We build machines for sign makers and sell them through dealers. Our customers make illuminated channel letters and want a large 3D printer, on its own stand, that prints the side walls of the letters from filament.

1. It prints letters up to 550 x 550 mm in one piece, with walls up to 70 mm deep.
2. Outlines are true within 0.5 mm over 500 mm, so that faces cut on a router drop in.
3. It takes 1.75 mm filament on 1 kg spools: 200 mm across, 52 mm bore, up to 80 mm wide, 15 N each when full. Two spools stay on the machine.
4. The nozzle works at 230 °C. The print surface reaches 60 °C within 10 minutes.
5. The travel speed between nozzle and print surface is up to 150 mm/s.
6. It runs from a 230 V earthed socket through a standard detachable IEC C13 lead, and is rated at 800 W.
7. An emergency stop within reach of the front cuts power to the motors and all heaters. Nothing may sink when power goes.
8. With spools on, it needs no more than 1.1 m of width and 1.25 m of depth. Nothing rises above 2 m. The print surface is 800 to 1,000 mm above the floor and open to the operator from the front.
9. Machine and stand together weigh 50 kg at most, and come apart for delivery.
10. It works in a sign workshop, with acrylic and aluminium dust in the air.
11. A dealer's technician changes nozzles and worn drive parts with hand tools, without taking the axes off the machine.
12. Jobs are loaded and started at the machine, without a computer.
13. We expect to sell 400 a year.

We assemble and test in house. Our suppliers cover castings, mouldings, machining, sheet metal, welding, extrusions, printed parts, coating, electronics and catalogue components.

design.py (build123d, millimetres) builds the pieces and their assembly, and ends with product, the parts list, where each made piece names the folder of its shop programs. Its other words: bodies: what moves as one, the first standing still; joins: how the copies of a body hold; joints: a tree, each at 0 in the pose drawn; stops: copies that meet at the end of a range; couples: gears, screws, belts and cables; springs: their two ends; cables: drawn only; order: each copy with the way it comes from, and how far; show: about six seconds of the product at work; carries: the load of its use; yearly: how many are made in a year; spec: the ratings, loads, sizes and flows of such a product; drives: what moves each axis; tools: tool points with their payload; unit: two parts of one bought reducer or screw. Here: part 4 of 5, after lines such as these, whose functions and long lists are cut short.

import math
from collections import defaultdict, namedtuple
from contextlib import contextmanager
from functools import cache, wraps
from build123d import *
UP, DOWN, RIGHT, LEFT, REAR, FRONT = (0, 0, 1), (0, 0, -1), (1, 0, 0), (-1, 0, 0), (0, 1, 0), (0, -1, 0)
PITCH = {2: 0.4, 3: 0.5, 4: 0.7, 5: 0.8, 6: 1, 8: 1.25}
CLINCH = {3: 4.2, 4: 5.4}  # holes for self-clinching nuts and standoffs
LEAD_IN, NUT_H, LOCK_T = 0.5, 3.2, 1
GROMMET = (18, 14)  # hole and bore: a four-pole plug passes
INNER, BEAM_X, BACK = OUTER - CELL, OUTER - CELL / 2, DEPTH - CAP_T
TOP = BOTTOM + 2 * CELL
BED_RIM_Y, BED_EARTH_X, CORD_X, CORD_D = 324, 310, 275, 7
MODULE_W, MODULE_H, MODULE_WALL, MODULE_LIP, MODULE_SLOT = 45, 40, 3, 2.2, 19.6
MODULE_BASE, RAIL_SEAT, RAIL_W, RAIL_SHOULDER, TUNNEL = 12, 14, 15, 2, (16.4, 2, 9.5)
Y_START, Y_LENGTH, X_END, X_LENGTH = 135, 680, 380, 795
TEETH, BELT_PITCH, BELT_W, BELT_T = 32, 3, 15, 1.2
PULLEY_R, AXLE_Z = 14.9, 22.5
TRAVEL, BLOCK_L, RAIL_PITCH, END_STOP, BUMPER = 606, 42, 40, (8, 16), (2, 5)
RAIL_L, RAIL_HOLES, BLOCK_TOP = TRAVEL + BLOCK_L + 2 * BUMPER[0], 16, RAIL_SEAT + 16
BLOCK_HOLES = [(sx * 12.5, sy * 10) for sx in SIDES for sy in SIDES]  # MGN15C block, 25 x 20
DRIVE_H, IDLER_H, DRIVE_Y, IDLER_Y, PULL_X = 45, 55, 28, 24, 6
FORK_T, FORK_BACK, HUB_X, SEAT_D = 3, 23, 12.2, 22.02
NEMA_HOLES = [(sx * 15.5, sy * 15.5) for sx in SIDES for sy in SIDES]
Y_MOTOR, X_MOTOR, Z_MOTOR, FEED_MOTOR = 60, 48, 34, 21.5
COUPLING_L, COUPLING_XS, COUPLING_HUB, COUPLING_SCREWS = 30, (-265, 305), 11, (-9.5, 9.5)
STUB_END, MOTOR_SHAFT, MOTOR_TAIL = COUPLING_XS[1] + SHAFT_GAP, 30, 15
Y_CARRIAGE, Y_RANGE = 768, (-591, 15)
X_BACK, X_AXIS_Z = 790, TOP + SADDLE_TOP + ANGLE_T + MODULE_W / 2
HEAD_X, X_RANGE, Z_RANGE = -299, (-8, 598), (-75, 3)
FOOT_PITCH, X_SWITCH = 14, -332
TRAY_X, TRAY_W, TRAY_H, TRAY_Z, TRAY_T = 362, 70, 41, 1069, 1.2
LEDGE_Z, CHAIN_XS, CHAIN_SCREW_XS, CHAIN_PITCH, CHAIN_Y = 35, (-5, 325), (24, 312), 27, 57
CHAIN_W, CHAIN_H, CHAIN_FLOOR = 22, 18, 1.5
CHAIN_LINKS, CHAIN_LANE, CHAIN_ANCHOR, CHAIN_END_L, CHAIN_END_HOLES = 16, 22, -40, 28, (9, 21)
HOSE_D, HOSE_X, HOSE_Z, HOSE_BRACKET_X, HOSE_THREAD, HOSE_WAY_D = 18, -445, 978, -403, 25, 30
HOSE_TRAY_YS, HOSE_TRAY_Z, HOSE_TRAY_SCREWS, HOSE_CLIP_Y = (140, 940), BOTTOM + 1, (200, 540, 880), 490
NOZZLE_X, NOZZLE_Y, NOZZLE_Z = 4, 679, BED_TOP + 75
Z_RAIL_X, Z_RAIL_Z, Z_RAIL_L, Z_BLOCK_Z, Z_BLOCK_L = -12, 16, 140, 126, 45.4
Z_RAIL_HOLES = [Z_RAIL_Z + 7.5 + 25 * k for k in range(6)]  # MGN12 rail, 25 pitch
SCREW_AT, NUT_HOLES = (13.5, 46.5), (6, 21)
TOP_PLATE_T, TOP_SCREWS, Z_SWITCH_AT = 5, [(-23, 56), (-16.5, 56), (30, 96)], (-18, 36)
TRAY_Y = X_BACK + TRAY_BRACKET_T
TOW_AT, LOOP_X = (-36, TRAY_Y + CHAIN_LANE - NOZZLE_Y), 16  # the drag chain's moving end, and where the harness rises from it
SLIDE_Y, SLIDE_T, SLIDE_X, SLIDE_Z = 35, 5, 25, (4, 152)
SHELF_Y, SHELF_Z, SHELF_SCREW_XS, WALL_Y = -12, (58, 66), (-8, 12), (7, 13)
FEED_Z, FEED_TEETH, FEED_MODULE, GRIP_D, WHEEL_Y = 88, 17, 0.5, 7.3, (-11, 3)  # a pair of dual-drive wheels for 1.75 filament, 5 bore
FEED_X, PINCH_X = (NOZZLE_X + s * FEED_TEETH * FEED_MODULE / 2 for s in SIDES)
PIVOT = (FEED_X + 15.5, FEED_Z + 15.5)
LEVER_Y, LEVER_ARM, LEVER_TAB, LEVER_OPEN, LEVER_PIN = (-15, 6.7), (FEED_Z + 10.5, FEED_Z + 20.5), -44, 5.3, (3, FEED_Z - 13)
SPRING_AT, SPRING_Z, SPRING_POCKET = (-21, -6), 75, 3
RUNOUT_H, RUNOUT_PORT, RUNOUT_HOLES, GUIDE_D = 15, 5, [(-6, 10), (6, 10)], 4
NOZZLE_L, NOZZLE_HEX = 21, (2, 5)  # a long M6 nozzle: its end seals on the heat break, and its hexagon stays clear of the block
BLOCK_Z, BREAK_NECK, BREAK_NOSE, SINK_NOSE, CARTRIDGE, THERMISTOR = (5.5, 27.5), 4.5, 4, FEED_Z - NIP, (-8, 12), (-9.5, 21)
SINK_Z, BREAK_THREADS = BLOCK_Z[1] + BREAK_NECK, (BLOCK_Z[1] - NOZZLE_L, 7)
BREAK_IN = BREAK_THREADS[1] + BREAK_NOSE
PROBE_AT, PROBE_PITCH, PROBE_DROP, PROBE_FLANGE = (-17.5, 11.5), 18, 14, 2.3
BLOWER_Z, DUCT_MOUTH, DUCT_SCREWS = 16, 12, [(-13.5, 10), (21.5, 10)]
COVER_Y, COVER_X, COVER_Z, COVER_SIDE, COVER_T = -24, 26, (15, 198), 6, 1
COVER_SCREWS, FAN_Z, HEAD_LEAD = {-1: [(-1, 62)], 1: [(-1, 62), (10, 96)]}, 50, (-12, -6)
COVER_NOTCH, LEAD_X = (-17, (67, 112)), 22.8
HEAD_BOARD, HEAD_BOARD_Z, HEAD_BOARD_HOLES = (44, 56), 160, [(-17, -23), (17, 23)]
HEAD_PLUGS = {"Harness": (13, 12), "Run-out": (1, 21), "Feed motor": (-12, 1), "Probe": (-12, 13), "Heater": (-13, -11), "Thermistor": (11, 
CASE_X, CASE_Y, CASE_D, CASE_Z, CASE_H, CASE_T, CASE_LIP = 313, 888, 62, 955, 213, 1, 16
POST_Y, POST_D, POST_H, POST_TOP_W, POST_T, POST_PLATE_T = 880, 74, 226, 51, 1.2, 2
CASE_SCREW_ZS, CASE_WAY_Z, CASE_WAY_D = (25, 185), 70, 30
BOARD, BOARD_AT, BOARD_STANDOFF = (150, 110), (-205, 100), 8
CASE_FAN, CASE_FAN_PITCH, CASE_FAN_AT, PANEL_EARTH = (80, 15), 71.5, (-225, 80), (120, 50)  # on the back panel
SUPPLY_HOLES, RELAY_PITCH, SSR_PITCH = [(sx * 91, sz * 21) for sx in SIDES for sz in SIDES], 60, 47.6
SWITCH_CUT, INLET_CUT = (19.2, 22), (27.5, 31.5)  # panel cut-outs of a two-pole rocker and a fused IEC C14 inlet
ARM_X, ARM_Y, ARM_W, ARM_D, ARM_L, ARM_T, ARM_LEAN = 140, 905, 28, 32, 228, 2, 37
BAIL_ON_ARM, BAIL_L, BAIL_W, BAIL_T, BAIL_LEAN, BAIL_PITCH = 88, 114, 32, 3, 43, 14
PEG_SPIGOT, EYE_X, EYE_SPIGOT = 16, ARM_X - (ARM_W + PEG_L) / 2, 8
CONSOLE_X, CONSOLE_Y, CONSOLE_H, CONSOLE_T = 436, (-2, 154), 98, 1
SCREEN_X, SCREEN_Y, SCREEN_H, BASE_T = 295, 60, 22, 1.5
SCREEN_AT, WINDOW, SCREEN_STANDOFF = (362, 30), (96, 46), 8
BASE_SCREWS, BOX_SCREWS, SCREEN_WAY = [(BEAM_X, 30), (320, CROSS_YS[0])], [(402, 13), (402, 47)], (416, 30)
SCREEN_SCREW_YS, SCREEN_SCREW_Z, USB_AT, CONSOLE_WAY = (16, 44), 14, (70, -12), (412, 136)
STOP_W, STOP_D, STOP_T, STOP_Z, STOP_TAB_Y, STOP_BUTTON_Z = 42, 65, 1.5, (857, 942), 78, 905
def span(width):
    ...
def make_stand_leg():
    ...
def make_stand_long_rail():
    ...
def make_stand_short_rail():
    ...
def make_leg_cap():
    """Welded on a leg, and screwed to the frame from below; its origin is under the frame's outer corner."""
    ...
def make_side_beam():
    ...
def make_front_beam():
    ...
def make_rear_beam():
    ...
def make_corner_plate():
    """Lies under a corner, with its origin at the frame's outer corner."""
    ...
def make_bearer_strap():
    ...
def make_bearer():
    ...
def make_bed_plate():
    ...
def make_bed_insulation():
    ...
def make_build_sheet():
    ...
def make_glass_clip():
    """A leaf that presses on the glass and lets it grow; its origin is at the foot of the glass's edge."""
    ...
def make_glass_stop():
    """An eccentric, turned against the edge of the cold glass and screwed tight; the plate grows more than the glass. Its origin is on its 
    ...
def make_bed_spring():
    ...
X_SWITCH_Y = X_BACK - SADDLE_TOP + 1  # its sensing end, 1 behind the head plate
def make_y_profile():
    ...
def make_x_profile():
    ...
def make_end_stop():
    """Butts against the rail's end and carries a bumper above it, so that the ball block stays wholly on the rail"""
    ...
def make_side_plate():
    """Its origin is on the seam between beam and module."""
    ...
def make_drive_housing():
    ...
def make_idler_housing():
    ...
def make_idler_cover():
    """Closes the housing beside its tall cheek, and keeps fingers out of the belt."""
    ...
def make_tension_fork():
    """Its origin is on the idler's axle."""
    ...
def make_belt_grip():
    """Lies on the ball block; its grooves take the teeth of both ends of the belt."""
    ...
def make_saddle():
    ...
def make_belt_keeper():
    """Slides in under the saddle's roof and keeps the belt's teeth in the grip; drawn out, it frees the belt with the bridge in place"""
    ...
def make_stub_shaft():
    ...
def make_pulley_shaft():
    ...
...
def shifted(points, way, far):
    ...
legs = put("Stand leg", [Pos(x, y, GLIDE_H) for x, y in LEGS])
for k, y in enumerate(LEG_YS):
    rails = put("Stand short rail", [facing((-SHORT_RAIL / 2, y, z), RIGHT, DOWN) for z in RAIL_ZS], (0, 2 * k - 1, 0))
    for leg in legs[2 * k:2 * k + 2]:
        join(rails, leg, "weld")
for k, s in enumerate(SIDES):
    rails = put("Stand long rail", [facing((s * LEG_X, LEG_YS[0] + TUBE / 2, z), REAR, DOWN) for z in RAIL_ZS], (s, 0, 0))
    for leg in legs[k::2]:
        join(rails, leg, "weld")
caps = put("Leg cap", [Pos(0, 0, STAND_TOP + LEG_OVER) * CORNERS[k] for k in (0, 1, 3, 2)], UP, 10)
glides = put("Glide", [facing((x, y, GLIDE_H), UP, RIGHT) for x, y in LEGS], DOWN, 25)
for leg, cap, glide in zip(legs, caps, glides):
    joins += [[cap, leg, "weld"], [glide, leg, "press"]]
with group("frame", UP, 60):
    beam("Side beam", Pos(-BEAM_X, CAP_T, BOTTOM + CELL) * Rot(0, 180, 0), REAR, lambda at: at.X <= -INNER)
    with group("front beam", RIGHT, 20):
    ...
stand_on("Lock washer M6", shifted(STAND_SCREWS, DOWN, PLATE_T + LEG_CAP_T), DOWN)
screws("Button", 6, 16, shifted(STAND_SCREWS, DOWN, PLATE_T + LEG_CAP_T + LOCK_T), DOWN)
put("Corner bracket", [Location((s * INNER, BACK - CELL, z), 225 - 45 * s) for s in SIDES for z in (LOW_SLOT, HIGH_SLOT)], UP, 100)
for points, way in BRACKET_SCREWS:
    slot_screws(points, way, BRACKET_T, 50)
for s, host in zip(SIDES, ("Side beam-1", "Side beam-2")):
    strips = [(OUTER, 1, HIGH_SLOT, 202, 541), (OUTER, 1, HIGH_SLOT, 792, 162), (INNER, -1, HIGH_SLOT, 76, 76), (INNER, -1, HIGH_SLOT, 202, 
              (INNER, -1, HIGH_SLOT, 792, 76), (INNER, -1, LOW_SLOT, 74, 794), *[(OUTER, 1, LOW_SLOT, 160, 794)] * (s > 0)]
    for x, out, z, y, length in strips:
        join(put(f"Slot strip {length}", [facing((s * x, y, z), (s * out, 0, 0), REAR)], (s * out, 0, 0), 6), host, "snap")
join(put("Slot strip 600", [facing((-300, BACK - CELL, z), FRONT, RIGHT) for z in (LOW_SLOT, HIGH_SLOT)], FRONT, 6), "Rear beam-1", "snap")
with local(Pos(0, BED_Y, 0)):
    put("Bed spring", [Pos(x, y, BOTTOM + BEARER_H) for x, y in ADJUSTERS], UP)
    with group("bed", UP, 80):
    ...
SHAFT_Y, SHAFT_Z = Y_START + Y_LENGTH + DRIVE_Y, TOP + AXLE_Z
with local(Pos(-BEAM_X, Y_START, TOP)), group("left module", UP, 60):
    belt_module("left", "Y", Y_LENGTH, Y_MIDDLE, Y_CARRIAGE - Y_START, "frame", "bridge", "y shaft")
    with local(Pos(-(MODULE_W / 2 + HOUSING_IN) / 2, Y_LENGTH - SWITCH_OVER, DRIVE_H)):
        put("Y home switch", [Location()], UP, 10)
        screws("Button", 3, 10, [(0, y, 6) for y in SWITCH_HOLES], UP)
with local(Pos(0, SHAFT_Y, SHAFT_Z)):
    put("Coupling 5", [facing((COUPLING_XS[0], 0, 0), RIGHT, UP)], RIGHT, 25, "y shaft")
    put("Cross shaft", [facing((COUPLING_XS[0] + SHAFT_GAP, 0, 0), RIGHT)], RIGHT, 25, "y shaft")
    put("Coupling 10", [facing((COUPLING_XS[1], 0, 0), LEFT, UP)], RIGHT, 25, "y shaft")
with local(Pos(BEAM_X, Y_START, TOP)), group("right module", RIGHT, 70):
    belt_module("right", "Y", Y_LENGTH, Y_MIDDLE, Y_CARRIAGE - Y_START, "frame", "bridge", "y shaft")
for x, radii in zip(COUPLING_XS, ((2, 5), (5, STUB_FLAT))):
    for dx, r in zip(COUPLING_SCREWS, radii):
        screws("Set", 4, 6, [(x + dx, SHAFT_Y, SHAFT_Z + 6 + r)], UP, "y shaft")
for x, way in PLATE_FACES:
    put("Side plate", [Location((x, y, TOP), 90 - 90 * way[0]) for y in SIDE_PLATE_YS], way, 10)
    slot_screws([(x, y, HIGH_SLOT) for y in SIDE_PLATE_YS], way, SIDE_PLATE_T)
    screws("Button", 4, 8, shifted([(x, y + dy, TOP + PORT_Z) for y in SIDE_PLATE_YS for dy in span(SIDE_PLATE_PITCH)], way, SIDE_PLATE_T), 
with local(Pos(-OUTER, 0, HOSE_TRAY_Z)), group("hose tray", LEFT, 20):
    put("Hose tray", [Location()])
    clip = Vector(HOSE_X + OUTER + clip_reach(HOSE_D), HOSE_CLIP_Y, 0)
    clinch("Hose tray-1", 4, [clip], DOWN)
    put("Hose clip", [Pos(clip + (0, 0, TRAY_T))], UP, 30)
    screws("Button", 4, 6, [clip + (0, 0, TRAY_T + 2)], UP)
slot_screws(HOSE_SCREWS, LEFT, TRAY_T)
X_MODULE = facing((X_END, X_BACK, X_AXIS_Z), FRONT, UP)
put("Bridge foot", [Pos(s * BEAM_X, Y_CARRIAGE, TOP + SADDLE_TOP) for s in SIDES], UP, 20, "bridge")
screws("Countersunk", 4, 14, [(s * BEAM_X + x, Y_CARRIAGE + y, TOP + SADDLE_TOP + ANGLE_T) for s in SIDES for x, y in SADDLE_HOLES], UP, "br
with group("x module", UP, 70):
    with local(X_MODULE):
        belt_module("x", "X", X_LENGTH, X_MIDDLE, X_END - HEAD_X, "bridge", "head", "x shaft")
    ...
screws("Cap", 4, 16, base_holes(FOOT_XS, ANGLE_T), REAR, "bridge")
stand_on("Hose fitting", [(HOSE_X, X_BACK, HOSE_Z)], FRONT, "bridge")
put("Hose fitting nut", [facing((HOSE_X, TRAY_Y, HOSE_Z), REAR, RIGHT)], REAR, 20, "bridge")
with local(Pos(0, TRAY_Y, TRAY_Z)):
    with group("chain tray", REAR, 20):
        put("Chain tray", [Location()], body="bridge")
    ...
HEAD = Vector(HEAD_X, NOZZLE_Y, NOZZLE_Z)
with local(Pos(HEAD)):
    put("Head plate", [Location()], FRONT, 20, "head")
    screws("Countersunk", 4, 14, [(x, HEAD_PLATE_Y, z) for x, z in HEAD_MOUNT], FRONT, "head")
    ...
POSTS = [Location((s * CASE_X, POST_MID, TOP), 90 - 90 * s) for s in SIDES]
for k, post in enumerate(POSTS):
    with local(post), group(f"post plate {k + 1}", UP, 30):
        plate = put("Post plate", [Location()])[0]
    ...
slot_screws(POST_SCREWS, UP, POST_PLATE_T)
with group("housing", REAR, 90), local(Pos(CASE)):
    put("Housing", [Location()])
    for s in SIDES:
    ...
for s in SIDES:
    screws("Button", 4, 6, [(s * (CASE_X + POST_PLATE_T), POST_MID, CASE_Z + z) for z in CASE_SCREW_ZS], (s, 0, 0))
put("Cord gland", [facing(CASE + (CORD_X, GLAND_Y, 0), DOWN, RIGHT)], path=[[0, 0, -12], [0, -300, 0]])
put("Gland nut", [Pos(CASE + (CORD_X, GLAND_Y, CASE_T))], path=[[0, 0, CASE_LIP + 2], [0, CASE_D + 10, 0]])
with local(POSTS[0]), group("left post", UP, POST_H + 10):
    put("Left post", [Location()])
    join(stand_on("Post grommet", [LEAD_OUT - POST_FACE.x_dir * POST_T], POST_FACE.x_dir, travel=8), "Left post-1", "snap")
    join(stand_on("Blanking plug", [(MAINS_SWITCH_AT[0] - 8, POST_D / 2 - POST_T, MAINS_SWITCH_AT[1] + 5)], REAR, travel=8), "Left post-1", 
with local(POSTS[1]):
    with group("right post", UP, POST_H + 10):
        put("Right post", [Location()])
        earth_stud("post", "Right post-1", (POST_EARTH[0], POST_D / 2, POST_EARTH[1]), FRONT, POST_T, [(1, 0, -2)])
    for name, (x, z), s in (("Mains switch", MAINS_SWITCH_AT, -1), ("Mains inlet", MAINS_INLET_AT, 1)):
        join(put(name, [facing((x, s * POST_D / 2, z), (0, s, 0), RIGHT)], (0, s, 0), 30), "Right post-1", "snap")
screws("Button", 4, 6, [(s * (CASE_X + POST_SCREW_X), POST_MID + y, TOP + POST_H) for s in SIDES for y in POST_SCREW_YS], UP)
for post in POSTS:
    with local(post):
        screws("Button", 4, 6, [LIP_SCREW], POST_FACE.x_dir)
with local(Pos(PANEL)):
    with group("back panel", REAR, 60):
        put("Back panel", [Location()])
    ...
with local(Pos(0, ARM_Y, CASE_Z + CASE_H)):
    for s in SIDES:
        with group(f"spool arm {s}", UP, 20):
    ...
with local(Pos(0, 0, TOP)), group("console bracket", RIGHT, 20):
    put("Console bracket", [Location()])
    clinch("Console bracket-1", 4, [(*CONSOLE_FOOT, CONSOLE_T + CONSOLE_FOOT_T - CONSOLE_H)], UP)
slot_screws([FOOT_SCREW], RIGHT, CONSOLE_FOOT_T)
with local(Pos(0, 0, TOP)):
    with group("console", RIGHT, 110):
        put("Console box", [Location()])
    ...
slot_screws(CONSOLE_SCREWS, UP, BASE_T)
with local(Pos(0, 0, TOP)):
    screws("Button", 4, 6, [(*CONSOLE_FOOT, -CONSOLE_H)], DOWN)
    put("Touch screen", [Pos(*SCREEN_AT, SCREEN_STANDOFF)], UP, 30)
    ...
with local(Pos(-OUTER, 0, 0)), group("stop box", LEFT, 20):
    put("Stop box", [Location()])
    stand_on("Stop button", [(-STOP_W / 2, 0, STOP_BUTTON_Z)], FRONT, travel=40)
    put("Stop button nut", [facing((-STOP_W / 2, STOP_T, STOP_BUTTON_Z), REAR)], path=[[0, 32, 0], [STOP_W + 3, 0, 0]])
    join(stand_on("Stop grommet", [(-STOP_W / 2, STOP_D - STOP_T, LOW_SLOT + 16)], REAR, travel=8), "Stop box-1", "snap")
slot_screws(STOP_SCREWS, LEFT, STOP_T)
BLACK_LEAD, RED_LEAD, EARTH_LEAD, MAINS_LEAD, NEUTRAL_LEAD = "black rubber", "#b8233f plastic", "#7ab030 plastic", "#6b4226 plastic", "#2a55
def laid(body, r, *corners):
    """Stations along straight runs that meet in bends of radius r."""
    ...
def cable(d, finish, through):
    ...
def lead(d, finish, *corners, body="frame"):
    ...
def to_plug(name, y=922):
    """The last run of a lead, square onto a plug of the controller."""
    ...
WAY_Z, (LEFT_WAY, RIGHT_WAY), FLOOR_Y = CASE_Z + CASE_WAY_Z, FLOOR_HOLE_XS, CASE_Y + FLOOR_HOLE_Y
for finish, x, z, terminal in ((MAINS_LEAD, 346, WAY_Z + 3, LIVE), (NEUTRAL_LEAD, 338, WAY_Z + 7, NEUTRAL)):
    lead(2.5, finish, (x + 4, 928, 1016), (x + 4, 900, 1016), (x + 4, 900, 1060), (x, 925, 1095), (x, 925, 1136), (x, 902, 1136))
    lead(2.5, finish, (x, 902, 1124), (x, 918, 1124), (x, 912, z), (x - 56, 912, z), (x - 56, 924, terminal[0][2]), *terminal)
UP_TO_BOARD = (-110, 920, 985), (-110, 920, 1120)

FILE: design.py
for name, d, dx, dy, sag, start in (("Screen", 4, 2, -2, 46, [(*SCREEN_WAY, TOP + SCREEN_STANDOFF), (*SCREEN_WAY, 885)]),
                                    ("USB", 3, -2, 2.6, 0, [(CONSOLE_X - 20, USB_AT[0], TOP + USB_AT[1]), (402, USB_AT[0], TOP + USB_AT[1]), (402, USB_AT[0], 885)])):
    x, y = CONSOLE_WAY[0] + dx, CONSOLE_WAY[1]
    cable(d, BLACK_LEAD, laid("frame", 13, *start, (x, y, 885), (x, y, 826), (365 + dx, 210, 837), (365 + dx, 450, 837))
          + laid("frame", 120, (365 + dx, 510, 837 - sag / 9), (365 + dx, 615, 836 - sag), (365 + dx, 720, 837 - sag / 6))
          + laid("frame", 13, (362 + dx, 750, 841), (352, 775 + 2 * dx, 845), (285, 800 + 2 * dx, 845), (RIGHT_WAY + 1.6, FLOOR_Y + dy, 858), (RIGHT_WAY + 1.6, FLOOR_Y + dy, 972),
                 (-86, FLOOR_Y + dy, 972), *shifted(UP_TO_BOARD, RIGHT, 2 * dx), *to_plug(name)))

# The hose takes the bridge's leads out of the left post, and rolls in its tray as the bridge moves. A P-clip holds its standing run just behind the middle of the travel, and the fitting grips its moving end by the corrugations.
HOSE_IN = (POSTS[0] * Pos(LEAD_OUT - POST_FACE.x_dir * 6)).position
HOSE_OUT, HOSE_FLOOR = Vector(HOSE_X, X_BACK + 6, HOSE_Z), HOSE_TRAY_Z + TRAY_T + HOSE_D / 2 + 1
HOSE_LIFT_Y = 430
FORK = Vector(-298, POST_MID + 3, WAY_Z)
for name, y in (("X motor", 918), ("Z motor", 928), ("X home", 920), ("Z home", 922), ("Head", 920)):
    lead(6 if name == "Head" else 3, BLACK_LEAD, FORK, *to_plug(name, y))
hose = (laid("frame", 55, HOSE_IN, (HOSE_X - 3, POST_MID, HOSE_IN.Z + 6), (HOSE_X, POST_MID - 6, HOSE_FLOOR), (HOSE_X, HOSE_LIFT_Y, HOSE_FLOOR))
        + laid("bridge", 0, HOSE_OUT + (0, -275, 8), HOSE_OUT + (0, -200, 8)) + laid("bridge", 0, HOSE_OUT + (0, -40, 0), HOSE_OUT))
cable(HOSE_D, BLACK_LEAD, hose)
cable(10, BLACK_LEAD, laid("frame", 0, FORK, FORK + (-18, 0, 0)) + hose)  # the bundle inside it

# Leads on the bridge
X_MOTOR_AT, CHAIN_WAY = X_END - X_LENGTH - DRIVE_Y, Vector(0, TRAY_Y + CHAIN_Y, TRAY_Z + LEDGE_Z + CHAIN_H / 2)
X_SOCKET = Vector(X_MOTOR_AT, X_BACK - AXLE_Z + 24.6, X_AXIS_Z + MODULE_W / 2 + X_MOTOR - 3.5)
lead(4, "white plastic", HOSE_OUT, HOSE_OUT + (0, 40, 0), (-522, 805, 1040), (-505, 765, 1122), X_SOCKET + (-15, 10, 35), X_SOCKET + (0, 36, 0), X_SOCKET, body="bridge")
lead(3, BLACK_LEAD, HOSE_OUT, HOSE_OUT + (0, 24, 0), (-400, 808, 1046), (X_SWITCH, 808, 1046), (X_SWITCH, X_SWITCH_Y + 40, 1046), body="bridge")

# The drag chain's rolling run, from its bracket in the middle of the tray to the one on the head, bends at R32: 18 diameters of a core.
CHAIN_FAST, CHAIN_TOW = Vector(CHAIN_ANCHOR, TRAY_Y + CHAIN_LANE, TRAY_Z + TRAY_T + CHAIN_H / 2), HEAD + (*TOW_AT, TOP_PLATE_Z + CHAIN_H / 2)
CHAIN_R = (CHAIN_TOW.Z - CHAIN_FAST.Z) / 2
CHAIN_TIP = (CHAIN_FAST.X + CHAIN_TOW.X + math.pi * CHAIN_R - CHAIN_LINKS * CHAIN_PITCH) / 2 - CHAIN_R
lead(8, BLACK_LEAD, HOSE_OUT, HOSE_OUT + (0, 44, 0), (-425, CHAIN_WAY.Y, TRAY_Z + 6), (-90, CHAIN_WAY.Y, TRAY_Z + 6), CHAIN_WAY + (-30, 0, 0), CHAIN_WAY + (TRAY_X - 8, 0, 0),
     (TRAY_X - 8, CHAIN_FAST.Y - 2, CHAIN_FAST.Z - 3), CHAIN_FAST + (80, 0, 0), CHAIN_FAST, body="bridge")
cable(CHAIN_H, "#1b1b1d plastic", laid("bridge", CHAIN_R - 0.1, CHAIN_FAST, (CHAIN_TIP, CHAIN_FAST.Y, CHAIN_FAST.Z), (CHAIN_TIP, CHAIN_TOW.Y, CHAIN_TOW.Z), CHAIN_TOW)[:-1]
      + laid("head", 0, CHAIN_TOW + (-1, 0, 0), CHAIN_TOW)[1:])

# The filament goes from the spool through an eye and one free arch of PTFE tube, 4 x 2.5, straight down into the head. The arch turns through some 220 degrees at R100 or more:
# 0.9% strain in 1.75 mm PLA, and 2 N at the wheels for 1.4 N at the spool
# The tube is 1100 long, so that it still arches with the head in the far corner
ARCH_R, ARCH_Z, ARCH_LEAD, ARCH_HAUNCH = 130, 1590, 64, 0.15
EYE = Vector(-EYE_X, ARM_Y + BAIL_PIVOT[0], CASE_Z + CASE_H + BAIL_PIVOT[1]) + Vector(0, *BAIL_WAY) * BAIL_L
INLET = HEAD + (NOZZLE_X, 0, WALL_TOP + RUNOUT_H)
ARCH_KNEE = EYE + Vector(0, *BAIL_WAY) * ARCH_LEAD
ARCH_START, ARCH_END = (Vector(at.X, at.Y, ARCH_Z) for at in (ARCH_KNEE, INLET))
haunch = (ARCH_END - ARCH_START) * ARCH_HAUNCH
cable(4, "clear", laid("frame", ARCH_R, EYE, ARCH_KNEE, ARCH_START, ARCH_START + haunch + (0, 0, haunch.length))
      + laid("slide", ARCH_R, ARCH_END - haunch + (0, 0, haunch.length), ARCH_END, INLET))

# Leads in the head
with local(Pos(HEAD)):
    tow, rise = ((x, TOW_AT[1], CHAIN_TOW.Z - NOZZLE_Z) for x in (TOW_AT[0], LOOP_X))
    cable(7, BLACK_LEAD, laid("head", 23, tow, rise, (*rise[:2], 198)) + laid("slide", 0, (*HEAD_LEAD, 206), (*HEAD_LEAD, HEAD_BOARD_Z + HEAD_PLUGS["Harness"][1] + 12)))
    lead(3, BLACK_LEAD, tow, rise, (SCREW_AT[0], 100, TOP_PLATE_Z + Z_MOTOR - 3.5), (SCREW_AT[0], SCREW_AT[1] + 24.6, TOP_PLATE_Z + Z_MOTOR - 3.5), body="head")
    lead(3, BLACK_LEAD, tow, rise, (Z_SWITCH_AT[0], 90, 204), (*Z_SWITCH_AT, 204), (*Z_SWITCH_AT, SLIDE_Z[1] + Z_RANGE[1] + 35), body="head")
    for name, d, finishes, *corners in (("Feed motor", 3, [BLACK_LEAD], (FEED_X, 30, FEED_Z + 24.6), (FEED_X, 28, 128)),
                                        ("Heater", 1.6, ["white silicone"] * 2, (NOZZLE_X + 10, *CARTRIDGE), (LEAD_X, *CARTRIDGE), (LEAD_X, 17, 30), (LEAD_X, 17, 74), (33, 10, 90), (33, 10, 126), (20, 12, 140)),
                                        ("Thermistor", 1, ["white silicone"] * 2, (NOZZLE_X + 10, *THERMISTOR), (20, *THERMISTOR), (LEAD_X, 15, 38), (LEAD_X, 21, 46), (LEAD_X, 21, 124)),
                                        ("Probe", 3, [BLACK_LEAD], (PROBE_AT[0] + 5, PROBE_AT[1] + 2, 35), (-2, 21, 35), (LEAD_X, 21, 46), (LEAD_X, 26, 66), (LEAD_X, 26, 124)),
                                        ("Blower", 1, [RED_LEAD, BLACK_LEAD], (LEAD_X, 29.5, BLOWER_Z + 39.5), (LEAD_X, 29.5, 124)),
                                        ("Run-out", 2, [BLACK_LEAD], (NOZZLE_X - 11, 3, WALL_TOP + 8), (-16, 3, WALL_TOP + 8), (-16, 8, 150)),
                                        ("Fan", 1, [RED_LEAD, BLACK_LEAD], (-10, -20, FAN_Z + 20), (-10, -20, 116), (-11, -4, 126))):
        x, z = -HEAD_PLUGS[name][0], HEAD_BOARD_Z + HEAD_PLUGS[name][1]
        for k, finish in enumerate(finishes):
            lead(d, finish, *shifted(corners, REAR, k * d), (x + 2.5 * k - 1, 4, z), (x + 2.5 * k - 1, COVER_Y + 9, z), body="slide")

if __name__ == "__main__":
    assembly = Compound(children=[
        *[at * make_stand_leg() for at in places["Stand leg"]],  # Stand leg
        *[at * make_stand_short_rail() for at in places["Stand short rail"]],  # Stand short rail
        *[at * make_stand_long_rail() for at in places["Stand long rail"]],  # Stand long rail
        *[at * make_leg_cap() for at in places["Leg cap"]],  # Leg cap
        *[at * make_glide() for at in places["Glide"]],  # Glide
        *[at * make_side_beam() for at in places["Side beam"]],  # Side beam
        *[at * make_slot_nut() for at in places["Slot nut"]],  # Slot nut
        *[at * make_front_beam() for at in places["Front beam"]],  # Front beam
        *[at * make_rear_beam() for at in places["Rear beam"]],  # Rear beam
        *[at * make_end_cap() for at in places["End cap"]],  # End cap
        *[at * make_corner_plate() for at in places["Corner plate"]],  # Corner plate
        *[at * make_bearer_strap() for at in places["Bearer strap"]],  # Bearer strap
        *[at * make_bearer() for at in places["Bearer"]],  # Bearer
        *[at * make_nut(5, 8, 4.7) for at in places["Nut M5"]],  # Nut M5
        *[at * make_ring(6.4, (11, 0, LOCK_T)) for at in places["Lock washer M6"]],  # Lock washer M6
        *[at * make_ring(4.3, (8, 0, LOCK_T)) for at in places["Lock washer M4"]],  # Lock washer M4
        *[at * make_ring_lug() for at in places["Ring lug"]],  # Ring lug
        *[at * make_corner_bracket() for at in places["Corner bracket"]],  # Corner bracket
        *[at * make_slot_strip(541) for at in places["Slot strip 541"]],  # Slot strip 541
        *[at * make_slot_strip(162) for at in places["Slot strip 162"]],  # Slot strip 162
        *[at * make_slot_strip(76) for at in places["Slot strip 76"]],  # Slot strip 76
        *[at * make_slot_strip(794) for at in places["Slot strip 794"]],  # Slot strip 794
        *[at * make_slot_strip(600) for at in places["Slot strip 600"]],  # Slot strip 600
        *[at * make_bed_spring() for at in places["Bed spring"]],  # Bed spring
        *[at * make_bed_plate() for at in places["Bed plate"]],  # Bed plate
        *[at * make_bed_heater() for at in places["Bed heater"]],  # Bed heater
        *[at * make_bed_insulation() for at in places["Bed insulation"]],  # Bed insulation
        *[at * make_nut(4, 7, NUT_H) for at in places["Nut M4"]],  # Nut M4
        *[at * make_ring(4, (8, 0, 5.2), (16, 5.2, 9.2)) for at in places["Thumb nut M4"]],  # Thumb nut M4
        *[at * make_glass() for at in places["Glass"]],  # Glass
        *[at * make_build_sheet() for at in places["Build sheet"]],  # Build sheet
        *[at * make_glass_clip() for at in places["Glass clip"]],  # Glass clip
        *[at * make_glass_stop() for at in places["Glass stop"]],  # Glass stop
        *[at * make_p_clip(CORD_D) for at in places["Cord clip"]],  # Cord clip
        *[at * make_y_profile() for at in places["Y profile"]],  # Y profile
        *[at * make_block(RAIL_W, 10, 32, 4, 16, BLOCK_L, 25, 4) for at in places["Ball block"]],  # Ball block
        *[at * make_rail(RAIL_W, 10, RAIL_L, RAIL_HOLES, RAIL_PITCH) for at in places["Rail"]],  # Rail
        *[at * make_belt_grip() for at in places["Belt grip"]],  # Belt grip
        *[at * make_saddle() for at in places["Saddle"]],  # Saddle
        *[at * make_end_stop() for at in places["End stop"]],  # End stop
        *[at * make_bumper() for at in places["Bumper"]],  # Bumper
        *[at * make_idler_housing() for at in places["Idler housing"]],  # Idler housing
        *[at * make_idler_cover() for at in places["Idler cover"]],  # Idler cover
        *[at * make_drive_housing() for at in places["Drive housing"]],  # Drive housing
        *[at * make_tension_fork() for at in places["Tension fork"]],  # Tension fork
        *[at * make_ring(5.05, (10, -12.5, 12.5)) for at in places["Idler sleeve"]],  # Idler sleeve
        *[at * make_idler_wheel() for at in places["Idler wheel"]],  # Idler wheel
        *[at * make_ring(5.3, (10, 0, 1)) for at in places["Washer M5"]],  # Washer M5
        *[at * make_nut(5, 8, 4.7, 1.5) for at in places["Lock nut M5"]],  # Lock nut M5
        *[at * make_pulley_shaft() for at in places["Pulley shaft"]],  # Pulley shaft
        *[at * make_stator(Y_MOTOR) for at in places["Y motor"]],  # Y motor
        *[at * make_rotor(Y_MOTOR, MOTOR_SHAFT, MOTOR_TAIL) for at in places["Y motor shaft"]],  # Y motor shaft
        *[at * make_belt(IDLER_Y + Y_LENGTH + DRIVE_Y) for at in places["Y belt"]],  # Y belt
        *[at * make_belt_keeper() for at in places["Belt keeper"]],  # Belt keeper
        *[at * make_flat_switch() for at in places["Y home switch"]],  # Y home switch
        *[at * make_coupling(5.01) for at in places["Coupling 5"]],  # Coupling 5

        *[at * make_cross_shaft() for at in places["Cross shaft"]],  # Cross shaft
        *[at * make_coupling(10.01) for at in places["Coupling 10"]],  # Coupling 10
        *[at * make_ring(16.1, (22, 0, 4.5), (25, 4.5, 6)) for at in places["Bearing outer ring"]],  # Bearing outer ring
        *[at * make_ring(10, (13.8, 0, 6), (16, 0.5, 5.5)) for at in places["Bearing inner ring"]],  # Bearing inner ring
        *[at * make_pulley() for at in places["Pulley 10"]],  # Pulley 10
        *[at * make_stub_shaft() for at in places["Stub shaft"]],  # Stub shaft
        *[at * make_e_clip() for at in places["E clip"]],  # E clip
        *[at * make_side_plate() for at in places["Side plate"]],  # Side plate
        *[at * make_hose_tray() for at in places["Hose tray"]],  # Hose tray
        *[at * make_ring(4, (5.4, -0.9, 0), (7.9, 0, 2)) for at in places["Clinch nut M4"]],  # Clinch nut M4
        *[at * make_p_clip(HOSE_D) for at in places["Hose clip"]],  # Hose clip
        *[at * make_bridge_foot() for at in places["Bridge foot"]],  # Bridge foot
        *[at * make_x_profile() for at in places["X profile"]],  # X profile
        *[at * make_stator(X_MOTOR) for at in places["X motor"]],  # X motor
        *[at * make_rotor(X_MOTOR, MOTOR_SHAFT) for at in places["X motor shaft"]],  # X motor shaft
        *[at * make_belt(IDLER_Y + X_LENGTH + DRIVE_Y) for at in places["X belt"]],  # X belt
        *[at * make_flat_switch() for at in places["X home switch"]],  # X home switch
        *[at * make_tray_bracket() for at in places["Tray bracket"]],  # Tray bracket
        *[at * make_hose_bracket() for at in places["Hose bracket"]],  # Hose bracket
        *[at * make_ring(HOSE_D, (HOSE_THREAD, -11, 0), (30, 0, 24)) for at in places["Hose fitting"]],  # Hose fitting
        *[at * make_nut(HOSE_THREAD, 32, 6) for at in places["Hose fitting nut"]],  # Hose fitting nut
        *[at * make_chain_tray() for at in places["Chain tray"]],  # Chain tray
        *[at * make_ring(3, (4.2, -0.9, 0), (6.3, 0, 1.5)) for at in places["Clinch nut M3"]],  # Clinch nut M3
        *[at * make_drag_chain() for at in places["Drag chain"]],  # Drag chain
        *[at * make_chain_end() for at in places["Chain end"]],  # Chain end
        *[at * make_head_plate() for at in places["Head plate"]],  # Head plate
        *[at * make_block(12, 8, 27, 3, 13, Z_BLOCK_L, 20, 3.5) for at in places["Z ball block"]],  # Z ball block
        *[at * make_rail(12, 8, Z_RAIL_L, len(Z_RAIL_HOLES), 25) for at in places["Z rail"]],  # Z rail
        *[at * make_head_gusset() for at in places["Head gusset"]],  # Head gusset
        *[at * make_top_plate() for at in places["Top plate"]],  # Top plate
        *[at * make_stator(Z_MOTOR, 8.1) for at in places["Z motor"]],  # Z motor
        *[at * make_ring(0, (8, -Z_MOTOR, 130)) for at in places["Z screw"]],  # Z screw
        *[at * make_lead_nut() for at in places["Z nut"]],  # Z nut
        *[at * make_ring(0, (8, 0, 30), (5, 30, 34)) for at in places["Z home switch"]],  # Z home switch
        *[at * make_nut(8, 13, 4) for at in places["Thin nut M8"]],  # Thin nut M8
        *[at * make_feeder_body() for at in places["Feeder body"]],  # Feeder body
        *[at * make_ring(0, (3, 0, 10)) for at in places["Lever stop pin"]],  # Lever stop pin
        *[at * make_stator(FEED_MOTOR) for at in places["Feed motor"]],  # Feed motor
        *[at * make_rotor(FEED_MOTOR, 24) for at in places["Feed motor shaft"]],  # Feed motor shaft
        *[at * make_slide_plate() for at in places["Slide plate"]],  # Slide plate
        *[at * make_blower() for at in places["Blower"]],  # Blower
        *[at * make_drive_wheel(True) for at in places["Feed wheel"]],  # Feed wheel
        *[at * make_drive_wheel(False) for at in places["Pinch wheel"]],  # Pinch wheel
        *[at * make_heater_block() for at in places["Heater block"]],  # Heater block
        *[at * make_nozzle() for at in places["Nozzle"]],  # Nozzle
        *[at * make_heat_break() for at in places["Heat break"]],  # Heat break
        *[at * make_ring(2, (4, 0, LINER_END - BREAK_IN)) for at in places["Liner"]],  # Liner
        *[at * make_heat_sink() for at in places["Heat sink"]],  # Heat sink
        *[at * make_ring(0, (5.97, 0, 20)) for at in places["Heater cartridge"]],  # Heater cartridge
        *[at * make_ring(0, (2.97, 5, 20)) for at in places["Thermistor"]],  # Thermistor
        *[at * make_fan_duct() for at in places["Fan duct"]],  # Fan duct
        *[at * make_ring(3.2, (6, 0, PROBE_DROP)) for at in places["Probe spacer"]],  # Probe spacer
        *[at * make_probe() for at in places["Probe"]],  # Probe
        *[at * make_feed_lever() for at in places["Feed lever"]],  # Feed lever
        *[at * make_ring(3.02, (5, 0, WHEEL_L / 2)) for at in places["Needle cage"]],  # Needle cage
        *[at * make_ring(0, (3, 0, 20)) for at in places["Pinch pin"]],  # Pinch pin
        *[at * make_lever_bush() for at in places["Lever bush"]],  # Lever bush
        *[at * make_lever_spring() for at in places["Lever spring"]],  # Lever spring
        *[at * make_ring(3, (6, 0, 3.9), (12, 3.9, 6.9)) for at in places["Thumb nut M3"]],  # Thumb nut M3
        *[at * make_hex_bolt(3, 40, 5.5, 2) for at in places["Hex bolt M3x40"]],  # Hex bolt M3x40
        *[at * make_runout_sensor() for at in places["Runout sensor"]],  # Runout sensor
        *[at * make_filament_guide() for at in places["Filament guide"]],  # Filament guide
        *[at * make_tube_coupler() for at in places["Tube coupler"]],  # Tube coupler
        *[at * make_head_cover() for at in places["Head cover"]],  # Head cover
        *[at * make_ring(3, (4.2, 0, 6)) for at in places["Standoff M3x6"]],  # Standoff M3x6
        *[at * make_head_board() for at in places["Head board"]],  # Head board
        *[at * make_fan(40, 10, 32, 3) for at in places["Hot end fan"]],  # Hot end fan
        *[at * make_grommet(14, 10, COVER_T) for at in places["Head grommet"]],  # Head grommet
        *[at * make_post_plate() for at in places["Post plate"]],  # Post plate
        *[at * make_housing() for at in places["Housing"]],  # Housing
        *[at * make_grommet(CASE_WAY_D, 26, CASE_T) for at in places["Way grommet"]],  # Way grommet
        *[at * make_arm_plate() for at in places["Arm plate"]],  # Arm plate
        *[at * make_grommet(*GROMMET, CASE_T) for at in places["Grommet"]],  # Grommet
        *[at * make_gland() for at in places["Cord gland"]],  # Cord gland
        *[at * make_nut(12, 15, 5) for at in places["Gland nut"]],  # Gland nut
        *[at * make_ring(3, (CLINCH[3], 0, BOARD_STANDOFF)) for at in places["Case standoff"]],  # Case standoff
        *[at * make_left_post() for at in places["Left post"]],  # Left post
        *[at * make_grommet(HOSE_WAY_D, HOSE_D, POST_T) for at in places["Post grommet"]],  # Post grommet
        *[at * make_grommet(12, 0, POST_T) for at in places["Blanking plug"]],  # Blanking plug
        *[at * make_right_post() for at in places["Right post"]],  # Right post
        *[at * make_ring(0, (4, 0, 12)) for at in places["Earth stud"]],  # Earth stud
        *[at * make_snap_in(*SWITCH_CUT, 22, POST_T, "rocker") for at in places["Mains switch"]],  # Mains switch
        *[at * make_snap_in(*INLET_CUT, 26, POST_T, "socket") for at in places["Mains inlet"]],  # Mains inlet
        *[at * make_back_panel() for at in places["Back panel"]],  # Back panel
        *[at * make_ring(3, (4.2, 0, 8)) for at in places["Standoff M3x8"]],  # Standoff M3x8
        *[at * make_ring(0, (4, 0, 10)) for at in places["Stud M4x10"]],  # Stud M4x10
        *[at * make_controller_board() for at in places["Controller board"]],  # Controller board
        *[at * make_stepper_driver() for at in places["Stepper driver"]],  # Stepper driver
        *[at * make_power_supply() for at in places["Power supply"]],  # Power supply
        *[at * make_relay(RELAY_PITCH, 34, 46, 35, 3) for at in places["Stop relay"]],  # Stop relay
        *[at * make_relay(SSR_PITCH, 45, 34, 24, 2) for at in places["Bed relay"]],  # Bed relay
        *[at * make_fan(*CASE_FAN, CASE_FAN_PITCH, 4.3) for at in places["Case fan"]],  # Case fan
        *[at * make_fan_filter() for at in places["Fan filter"]],  # Fan filter
        *[at * make_spool_arm() for at in places["Spool arm"]],  # Spool arm
        *[at * make_guide_bail() for at in places["Guide bail"]],  # Guide bail
        *[at * make_filament_eye() for at in places["Filament eye"]],  # Filament eye
        *[at * make_spool_peg() for at in places["Spool peg"]],  # Spool peg
        *[at * make_ring(6.6, (22, 0, 2)) for at in places["Peg washer"]],  # Peg washer
        *[at * make_console_bracket() for at in places["Console bracket"]],  # Console bracket
        *[at * make_console_box() for at in places["Console box"]],  # Console box
        *[at * make_snap_in(16, 8, 20, CONSOLE_T, "socket") for at in places["USB socket"]],  # USB socket
        *[at * make_console_base() for at in places["Console base"]],  # Console base
        *[at * make_grommet(*GROMMET, BASE_T + CONSOLE_T) for at in places["Console grommet"]],  # Console grommet
        *[at * make_screen() for at in places["Touch screen"]],  # Touch screen
        *[at * make_screen_cover() for at in places["Screen cover"]],  # Screen cover
        *[at * make_stop_box() for at in places["Stop box"]],  # Stop box
        *[at * make_ring(0, (16, -30, 0), (22, 0, 5), (14, 5, 12), (30, 12, 20)) for at in places["Stop button"]],  # Stop button
        *[at * make_ring(16, (22, 0, 4)) for at in places["Stop button nut"]],  # Stop button nut
        *[at * make_grommet(12, 9, STOP_T) for at in places["Stop grommet"]],  # Stop grommet
        *[at * make_screw("Cap", 8, 50) for at in places["Cap screw M8x50"]],  # Cap screw M8x50
        *[at * make_screw("Button", 6, 12) for at in places["Button screw M6x12"]],  # Button screw M6x12
        *[at * make_screw("Button", 5, 12) for at in places["Button screw M5x12"]],  # Button screw M5x12
        *[at * make_screw("Button", 6, 16) for at in places["Button screw M6x16"]],  # Button screw M6x16
        *[at * make_screw("Button", 4, 8) for at in places["Button screw M4x8"]],  # Button screw M4x8
        *[at * make_screw("Countersunk", 4, 50) for at in places["Countersunk screw M4x50"]],  # Countersunk screw M4x50
        *[at * make_screw("Button", 3, 4) for at in places["Button screw M3x4"]],  # Button screw M3x4
        *[at * make_screw("Button", 3, 8) for at in places["Button screw M3x8"]],  # Button screw M3x8
        *[at * make_screw("Cap", 3, 10) for at in places["Cap screw M3x10"]],  # Cap screw M3x10
        *[at * make_screw("Cap", 4, 12) for at in places["Cap screw M4x12"]],  # Cap screw M4x12
        *[at * make_screw("Cap", 5, 55) for at in places["Cap screw M5x55"]],  # Cap screw M5x55
        *[at * make_screw("Set", 4, 8) for at in places["Set screw M4x8"]],  # Set screw M4x8
        *[at * make_screw("Button", 3, 6) for at in places["Button screw M3x6"]],  # Button screw M3x6
        *[at * make_screw("Button", 3, 10) for at in places["Button screw M3x10"]],  # Button screw M3x10
        *[at * make_screw("Set", 4, 5) for at in places["Set screw M4x5"]],  # Set screw M4x5
        *[at * make_screw("Set", 4, 6) for at in places["Set screw M4x6"]],  # Set screw M4x6
        *[at * make_screw("Button", 4, 6) for at in places["Button screw M4x6"]],  # Button screw M4x6
        *[at * make_screw("Button", 6, 10) for at in places["Button screw M6x10"]],  # Button screw M6x10
        *[at * make_screw("Countersunk", 4, 14) for at in places["Countersunk screw M4x14"]],  # Countersunk screw M4x14
        *[at * make_screw("Button", 4, 10) for at in places["Button screw M4x10"]],  # Button screw M4x10
        *[at * make_screw("Cap", 4, 16) for at in places["Cap screw M4x16"]],  # Cap screw M4x16
        *[at * make_screw("Button", 3, 5) for at in places["Button screw M3x5"]],  # Button screw M3x5
        *[at * make_screw("Cap", 3, 8) for at in places["Cap screw M3x8"]],  # Cap screw M3x8
        *[at * make_screw("Cap", 5, 6) for at in places["Cap screw M5x6"]],  # Cap screw M5x6
        *[at * make_screw("Cap", 3, 12) for at in places["Cap screw M3x12"]],  # Cap screw M3x12
        *[at * make_screw("Countersunk", 3, 10) for at in places["Countersunk screw M3x10"]],  # Countersunk screw M3x10
        *[at * make_screw("Countersunk", 4, 12) for at in places["Countersunk screw M4x12"]],  # Countersunk screw M4x12
        *[at * make_screw("Cap", 2, 10) for at in places["Cap screw M2x10"]],  # Cap screw M2x10
        *[at * make_screw("Set", 3, 2) for at in places["Set screw M3x2"]],  # Set screw M3x2
        *[at * make_screw("Set", 3, 5) for at in places["Set screw M3x5"]],  # Set screw M3x5
        *[at * make_screw("Set", 3, 6) for at in places["Set screw M3x6"]],  # Set screw M3x6
        *[at * make_screw("Button", 3, 20) for at in places["Button screw M3x20"]],  # Button screw M3x20
        *[at * make_screw("Cap", 3, 35) for at in places["Cap screw M3x35"]],  # Cap screw M3x35
        *[at * make_screw("Cap", 3, 20) for at in places["Cap screw M3x20"]],  # Cap screw M3x20
        *[at * make_screw("Button", 4, 25) for at in places["Button screw M4x25"]],  # Button screw M4x25
    ])

SILVER, BLACK, CHARCOAL, BLUE = "anodised aluminium", "#141416 paint", "#2b2e33 paint", "#1238b8 paint"
EXTRUDED, PLATE, SHEET_ALLOY, SHEET_STEEL = "aluminium 6063-T6", "aluminium 6061-T6", "aluminium 5052-H32", "steel DC01"
MADE = {
    ("mild steel S235", BLACK): ["Stand leg", "Stand long rail", "Stand short rail", "Leg cap"],
    (EXTRUDED, SILVER): ["Side beam", "Front beam", "Rear beam", "Bearer", "Y profile", "X profile", "Saddle", "Belt keeper", "Bridge foot"],
    (EXTRUDED, "#161618 anodised"): ["Drive housing", "Idler housing"],
    (PLATE, SILVER): ["Corner plate", "Bearer strap", "Side plate", "Belt grip", "Head plate", "Head gusset", "Top plate", "Slide plate", "Feeder body", "Feed lever", "Heat sink"],
    (PLATE, "aluminium"): ["Bed plate", "Heater block", "Arm plate", "End stop"],
    (SHEET_ALLOY, CHARCOAL): ["Chain tray", "Hose tray", "Spool arm", "Guide bail", "Housing", "Back panel"],
    (SHEET_ALLOY, BLACK): ["Idler cover"],
    (SHEET_ALLOY, BLUE): ["Head cover", "Left post", "Right post", "Console box", "Screen cover"],
    (SHEET_ALLOY, "#f5a01c paint"): ["Stop box"],
    (SHEET_STEEL, CHARCOAL): ["Tray bracket", "Hose bracket"],
    (SHEET_STEEL, "zinc steel"): ["Post plate", "Console base", "Console bracket"],
    (SHEET_STEEL, "blackened steel"): ["Tension fork"],
    ("spring steel", "blackened steel"): ["Glass clip"],
    ("steel C45", "blackened steel"): ["Cross shaft", "Stub shaft", "Pulley shaft"],
    ("stainless steel 303", "stainless steel"): ["Heat break"],
    ("brass C360", "brass"): ["Lever bush", "Filament guide", "Filament eye"],
    ("acetal (POM)", "black plastic"): ["Spool peg", "Glass stop"],
    ("stainless steel 304", "stainless steel"): ["Bed spring", "Lever spring"],
    ("PET", "#58bcf8 plastic"): ["Build sheet"],
    ("foam", "black foam"): ["Bed insulation"],
    ("PA12", "black plastic"): ["Fan duct"],
    ("FR4", "green plastic"): ["Controller board", "Head board"],
}


def threads(d, points, way, length, male=False, pitch=None):
    return [{"male": male, "d": d, "pitch": pitch or PITCH[d], "from": list(at), "to": list(Vector(at) + Vector(way) * length)} for at in points]


def bought(name, material, finish, grams=None, **words):
    return {"bought": name, "material": material, "finish": finish, **({"grams": grams} if grams else {}), **words}


def stepper(piece_name, shaft_name, name, grams):
    return {piece_name: bought(name, "steel", "#1b1b1d paint", grams, threads=threads(3, [(x, y, 0) for x, y in NEMA_HOLES], DOWN, 5.2)),
            shaft_name: bought(name, "stainless steel", "steel")}


Z_DRIVE = "stepper motor NEMA 17 x 34, 1.3 A 0.28 N m, with integral T8x2 lead screw and anti-backlash nut"
GUIDE_15, GUIDE_12, BEARING = "linear guide MGN15C, rail 652", "linear guide MGN12H, rail 140", "flanged ball bearing F6900 2RS"
IDLER = "idler pulley HTD 3M 32 teeth, with two ball bearings and spacers, 5 bore"
rubber = lambda name: bought(name, "rubber", "black rubber")
pieces = {
    **{name: {"folder": name.lower().replace(" ", "_"), "material": material, "finish": finish} for (material, finish), names in MADE.items() for name in names},
    **{name: {"bought": standard, "finish": "zinc steel"} for name, standard in FASTENERS.items()},
    "Nut M4": {"bought": "ISO4032 M4"}, "Nut M5": {"bought": "ISO4032 M5"}, "Lock nut M5": {"bought": "ISO7040 M5"}, "Thin nut M8": {"bought": "ISO4035 M8x1"},
    "Thumb nut M3": {"bought": "DIN466 M3"}, "Thumb nut M4": {"bought": "DIN466 M4"}, "Washer M5": {"bought": "ISO7089 M5"}, "E clip": {"bought": "DIN6799 8"},
    "Clinch nut M3": {"bought": "CLINCH M3"}, "Clinch nut M4": {"bought": "CLINCH M4"}, "Stud M4x10": {"bought": "STUD M4x10", "finish": CHARCOAL},
    "Standoff M3x6": {"bought": "STANDOFF M3x6"}, "Standoff M3x8": {"bought": "STANDOFF M3x8"},
    "Lever stop pin": {"bought": "ISO2338 3x10"}, "Pinch pin": bought("hardened dowel pin ISO 8734, 3 m6 x 20", "steel", "steel"),
    "Hex bolt M3x40": {"bought": "ISO4017 M3x40"}, "Earth stud": {"bought": "STUD M4x12"},
    **{f"Lock washer M{d}": bought(f"serrated lock washer DIN 6798 A, M{d}", "steel", "zinc steel") for d in (4, 6)},
    "Peg washer": bought("large washer ISO 7094, M6", "steel", "blackened steel"),
    "Case standoff": {"bought": "STANDOFF M3x8", "finish": CHARCOAL},
    "Cord gland": {"bought": "GLAND M12", "finish": "black plastic"}, "Gland nut": bought("gland lock nut M12 x 1.5", "brass", "nickel", threads=threads(12, [(0, 0, 0)], UP, 5, pitch=1.5)),
    "Ring lug": bought("crimp ring terminal lug M4, 1.5 mm2", "copper", "tin"),
    "Console grommet": rubber("grommet 18 / 14, for 2.5 mm sheet"), "Stop grommet": rubber("grommet 12 / 9, for 1.5 mm sheet"),
    "Glide": bought("ribbed square tube glide 25 x 25", "PP", "black plastic"),
    "Slot nut": bought("serrated slot nut with spring ball, 45 series, M6", "steel", "zinc steel", threads=threads(6, [(0, 0, -0.6)], DOWN, 6.6)),
    "End cap": bought("end cap with ribbed pegs for 45 x 90 profile", "PA6", "#34373b plastic"),
    "Corner bracket": bought("die-cast corner bracket 40 x 40, 45 series", "aluminium", "aluminium"),
    **{name: bought(f"slot cover strip, 10 mm slot, cut to {name.split()[-1]}", "PVC", "black plastic", flexible=True) for name in places if name.startswith("Slot strip")},
    "Glass": bought("tempered glass 640 x 620 x 3", "glass", "clear"),
    "Bed heater": bought("silicone heating pad 230 V 600 W with thermistor, thermostat and thermal fuse", "silicone", "#c8501e rubber"),
    "Rail": bought(GUIDE_15, "steel", "steel"),
    "Ball block": bought(GUIDE_15, "steel", "steel", 59, threads=threads(3, [(x, y, 16) for x, y in BLOCK_HOLES], DOWN, 4)),
    "Z rail": bought(GUIDE_12, "steel", "steel"),
    "Z ball block": bought(GUIDE_12, "steel", "steel", 54, threads=threads(3, [(x, y, 13) for x in span(20) for y in span(20)], DOWN, 3.5)),
    "Bumper": rubber("self-adhesive rubber pad 15 x 5 x 2"),
    **stepper("Y motor", "Y motor shaft", "stepper motor NEMA 17 x 60, double shaft, 0.9 degree, 1.5 A 0.6 N m", 500),
    **stepper("X motor", "X motor shaft", "stepper motor NEMA 17 x 48, 0.9 degree, 1.5 A 0.44 N m", 360),
    **stepper("Z motor", "Z screw", Z_DRIVE, 220),
    **stepper("Feed motor", "Feed motor shaft", "stepper motor NEMA 17 x 21, 1 A 0.16 N m", 130),
    "Z nut": bought(Z_DRIVE, "acetal", "black plastic", threads=threads(3, [(x - SCREW_AT[0], SLIDE_BACK - SCREW_AT[1], 0) for x in NUT_HOLES], REAR, 9)),
    "Pulley 10": bought("timing pulley HTD 3M 32 teeth, 10 bore", "aluminium", "aluminium", threads=threads(4, [(10, 0, HUB_X)], LEFT, 5)),
    "Idler wheel": bought(IDLER, "aluminium", "#161618 metal"), "Idler sleeve": bought(IDLER, "steel", "steel"),
    "Y belt": rubber("timing belt HTD 3M x 15, glass cord, cut to 1560"), "X belt": rubber("timing belt HTD 3M x 15, glass cord, cut to 1788"),
    **{f"Coupling {bore}": bought(f"jaw coupling 25 x 30, bores {bore} and 10", "aluminium", "aluminium", threads=threads(4, [(12.5, 0, z) for z in COUPLING_SCREWS], LEFT, 7.5)) for bore in (5, 10)},
    "Bearing outer ring": bought(BEARING, "steel", "steel"), "Bearing inner ring": bought(BEARING, "steel", "steel"),
    "Feed wheel": bought("hardened dual-drive feed gear for 1.75 filament, 17 teeth, 5 bore", "steel", "steel", threads=threads(3, [(0, HUB_D / 2, WHEEL_SCREW_Z)], FRONT, 1.5)),
    "Pinch wheel": bought("hardened dual-drive idler gear for 1.75 filament, 17 teeth, ground 5 bore", "steel", "steel"),
    "Needle cage": bought("needle roller bearing cage K 3 x 5 x 7", "steel", "steel"),
    # The home switches sense aluminium, 1 mm off at the stop
    **{f"{axis} home switch": bought(f"inductive proximity switch, flat, {face} sensing, 24 V NPN, 2.5 mm on all metals", "PBT-GF30", "black plastic") for axis, face in (("X", "front"), ("Y", "top"))},
    "Z home switch": bought("inductive proximity switch M8, 24 V NPN, 3 mm on all metals", "brass", "nickel", threads=threads(8, [(0, 0, 0)], UP, 30, male=True, pitch=1)),
    "Drag chain": bought("snap-open drag chain 18 x 22, 27 pitch, R28", "PA6", "#1b1b1d plastic"),
    "Chain end": bought(f"end bracket for a snap-open drag chain 18 x 22, R28, of {CHAIN_LINKS} links", "PA6", "#1b1b1d plastic"),
    "Hose clip": bought("P-clip for 18 mm conduit", "PA6", "black plastic"), "Cord clip": bought("P-clip for 7 mm cord", "PA6", "black plastic"),
    "Hose fitting": bought("hinged conduit fitting M25, for 18 mm corrugated conduit", "PA6", "black plastic", threads=threads(HOSE_THREAD, [(0, 0, 0)], DOWN, 11, male=True, pitch=1.5)),
    "Hose fitting nut": bought("split lock nut M25 x 1.5", "PA6", "black plastic", threads=threads(HOSE_THREAD, [(0, 0, 0)], UP, 6, pitch=1.5)),
    "Post grommet": rubber("slit conduit grommet 30 / 18"), "Way grommet": rubber("slit grommet 30 / 26"),
    "Head grommet": rubber("slit grommet 14 / 10"), "Grommet": rubber("grommet 18 / 14"), "Blanking plug": rubber("blind grommet 12"),
    "Nozzle": bought("brass nozzle M6, long, 0.8 mm", "brass", "brass", threads=threads(6, [(0, 0, NOZZLE_HEX[1])], UP, NOZZLE_L - NOZZLE_HEX[1], male=True)),
    "Heater cartridge": bought("cartridge heater 6 x 20, 24 V 50 W", "stainless steel", "stainless steel"),
    "Thermistor": bought("thermistor cartridge 3 x 15, NTC 100k", "copper", "copper"),
    "Liner": bought("PTFE tube 4 x 2", "PTFE", "white plastic"),
    "Tube coupler": bought("push-fit tube coupler PC4-M6", "brass", "#202022 metal", threads=threads(6, [(0, 0, 0)], DOWN, 4.5, male=True)),
    "Probe": bought("bed touch probe sensor 5 V", "PC", "white plastic"), "Probe spacer": bought("round spacer 6 x 3.2 x 14", "aluminium", "aluminium"),
    "Blower": bought("blower fan 40 x 10, 24 V 2 W", "PBT-GF30", "black plastic"),
    "Hot end fan": bought("fan 40 x 10 with M3 inserts, 24 V 1.5 W", "PBT-GF30", "black plastic", threads=threads(3, [(x, y, 0) for x in span(32) for y in span(32)], UP, 10)),
    "Case fan": bought("fan 80 x 15, 24 V 2 W", "PBT-GF30", "black plastic"),
    "Fan filter": bought("fan filter 80 x 80, frame with changeable mat and snap-on grille", "ABS", "black plastic", 20),
    "Runout sensor": bought("filament run-out sensor 5 V, M6 ports", "ABS", "black plastic", threads=threads(6, [(0, 0, 0)], UP, RUNOUT_PORT) + threads(6, [(0, 0, RUNOUT_H)], DOWN, RUNOUT_PORT)),
    "Stepper driver": bought("stepper driver module DRV8825 with heat sink, 2.2 A", "aluminium", "aluminium", 5),
    "Power supply": bought("slim enclosed power supply 230 V to 24 V 200 W, 194 x 55 x 26", "aluminium", "aluminium", 470),
    "Stop relay": bought("power relay, 2 poles 30 A with reinforced insulation between them, coil 24 V", "PC", "#303030 plastic", 75),
    "Bed relay": bought("solid-state relay 230 V 10 A, input 3 to 32 V", "PBT-GF30", "#d8d8d0 plastic", 90),
    "Mains switch": bought("rocker switch, 2 poles, 250 V 10 A", "PA6", "black plastic"),
    "Mains inlet": bought("mains inlet socket IEC C14 with fuse 5 A, 250 V", "PA6", "black plastic"),
    "USB socket": bought("USB A panel socket with lead", "ABS", "white plastic"),
    "Touch screen": bought("touch screen display 95 x 45, 5 V 1.5 W, serial", "glass", "#3a3f46 plastic", 95),
    "Stop button": bought("emergency stop button, latching, 16 mm, 2 NC", "PC", "#c0281e plastic", threads=threads(16, [(0, 0, 0)], DOWN, 10, male=True, pitch=1)),
    "Stop button nut": bought("ring nut M16 x 1", "PA6", "black plastic", threads=threads(16, [(0, 0, 0)], UP, 4, pitch=1)),
}
pieces["Heat break"]["threads"] = threads(6, [(0, 0, 0)], UP, BREAK_THREADS[0], male=True) + threads(6, [(0, 0, BREAK_L - BREAK_NOSE)], DOWN, BREAK_THREADS[1], male=True)
pieces["Filament guide"]["threads"] = threads(6, [(0, 0, GUIDE_SHANK)], UP, RUNOUT_PORT, male=True)
pieces["Top plate"]["threads"] = threads(8, [(*Z_SWITCH_AT, TOP_PLATE_Z)], DOWN, TOP_PLATE_T, pitch=1)
pieces["Feeder body"]["threads"] = threads(3, [(*SPRING_AT, SHELF_Z[0])], UP, SHELF_Z[1] - SHELF_Z[0])
pieces["Heat sink"]["threads"] = threads(6, [(0, 0, 0)], UP, BREAK_THREADS[1] + 1.5)

pieces["Heater block"]["threads"] = threads(6, [(0, 0, BLOCK_Z[1])], DOWN, BLOCK_Z[1] - BLOCK_Z[0])


def joint(name, kind, on, moves, at, axis, **words):
    return {"name": name, "type": kind, "on": on, "moves": moves, "at": list(at), "axis": list(axis), **words}


on_head = lambda x, y, z: list(HEAD + (x, y, z))
on_x_module = lambda y: (X_MODULE * Pos(0, y, AXLE_Z)).position
BELT_RATIO = 360 / (TEETH * BELT_PITCH)  # degrees of a pulley to a millimetre of its belt
FEED_RATIO = 360 / (math.pi * GRIP_D)

product = {
    "name": "Channel-letter 3D printer on its stand",
    "yearly": 400,
    "pieces": pieces,
    "bodies": dict(bodies),
    "joins": joins,
    "joints": [
        joint("y", "slide", "frame", "bridge", (0, Y_CARRIAGE, TOP + BLOCK_TOP), REAR, range=list(Y_RANGE)),
        joint("x", "slide", "bridge", "head", (HEAD_X, X_BACK - BLOCK_TOP, X_AXIS_Z), RIGHT, range=list(X_RANGE)),
        joint("z", "slide", "head", "slide", on_head(Z_RAIL_X, SLIDE_BACK, Z_BLOCK_Z), UP, range=list(Z_RANGE)),
        joint("feed", "hinge", "slide", "feed wheel", on_head(FEED_X, 0, FEED_Z), REAR),
        joint("y shaft", "hinge", "frame", "y shaft", (0, SHAFT_Y, SHAFT_Z), RIGHT),
        joint("left idler", "hinge", "frame", "left idler", (-BEAM_X, Y_START - IDLER_Y, SHAFT_Z), RIGHT),
        joint("right idler", "hinge", "frame", "right idler", (BEAM_X, Y_START - IDLER_Y, SHAFT_Z), RIGHT),
        joint("x shaft", "hinge", "bridge", "x shaft", on_x_module(X_LENGTH + DRIVE_Y), UP),
        joint("x idler", "hinge", "bridge", "x idler", on_x_module(-IDLER_Y), UP),
        joint("z screw", "hinge", "head", "z screw", on_head(*SCREW_AT, TOP_PLATE_Z), UP),
        joint("lever", "hinge", "slide", "lever", on_head(PIVOT[0], 0, PIVOT[1]), FRONT, range=[0, LEVER_OPEN]),
        joint("pinch wheel", "hinge", "lever", "pinch wheel", on_head(PINCH_X, 0, FEED_Z), REAR),
    ],
    "couples": [
        {"follows": "y shaft", "drive": "y", "ratio": -BELT_RATIO, "between": ["Pulley 10-1", "Belt grip-1"], "belt": "Y belt-1"},
        {"follows": "left idler", "drive": "y shaft", "between": ["Idler wheel-1", "Pulley 10-1"], "belt": "Y belt-1"},
        {"follows": "right idler", "drive": "y shaft", "between": ["Idler wheel-2", "Pulley 10-2"], "belt": "Y belt-2"},
        {"follows": "x shaft", "drive": "x", "ratio": BELT_RATIO, "between": ["Pulley 10-3", "Belt grip-3"], "belt": "X belt-1"},
        {"follows": "x idler", "drive": "x shaft", "between": ["Idler wheel-3", "Pulley 10-3"], "belt": "X belt-1"},
        {"follows": "z screw", "drive": "z", "ratio": -180, "between": ["Z screw-1", "Z nut-1"], "unit": True},
        {"follows": "pinch wheel", "drive": "feed", "ratio": -1, "between": ["Pinch wheel-1", "Feed wheel-1"]},
    ],
    "stops": [
        {"joint": "y", "at": Y_RANGE[0], "between": ["Ball block-1", "Bumper-1"]}, {"joint": "y", "at": Y_RANGE[1], "between": ["Ball block-1", "Bumper-2"]},
        {"joint": "x", "at": X_RANGE[0], "between": ["Ball block-3", "Bumper-6"]}, {"joint": "x", "at": X_RANGE[1], "between": ["Ball block-3", "Bumper-5"]},
        {"joint": "z", "at": Z_RANGE[0], "between": ["Z ball block-1", z_stop[0]]}, {"joint": "z", "at": Z_RANGE[1], "between": ["Slide plate-1", "Top plate-1"]},
        {"joint": "lever", "at": 0, "between": ["Feed lever-1", "Lever stop pin-1"]}, {"joint": "lever", "at": LEVER_OPEN, "between": ["Feed lever-1", lever_stop[0]]},
    ],
    "springs": [{"copy": "Lever spring-1", "from": ["slide", on_head(*SPRING_AT, SPRING_Z)], "to": ["lever", on_head(*SPRING_AT, LEVER_ARM[0] + SPRING_POCKET)]}],
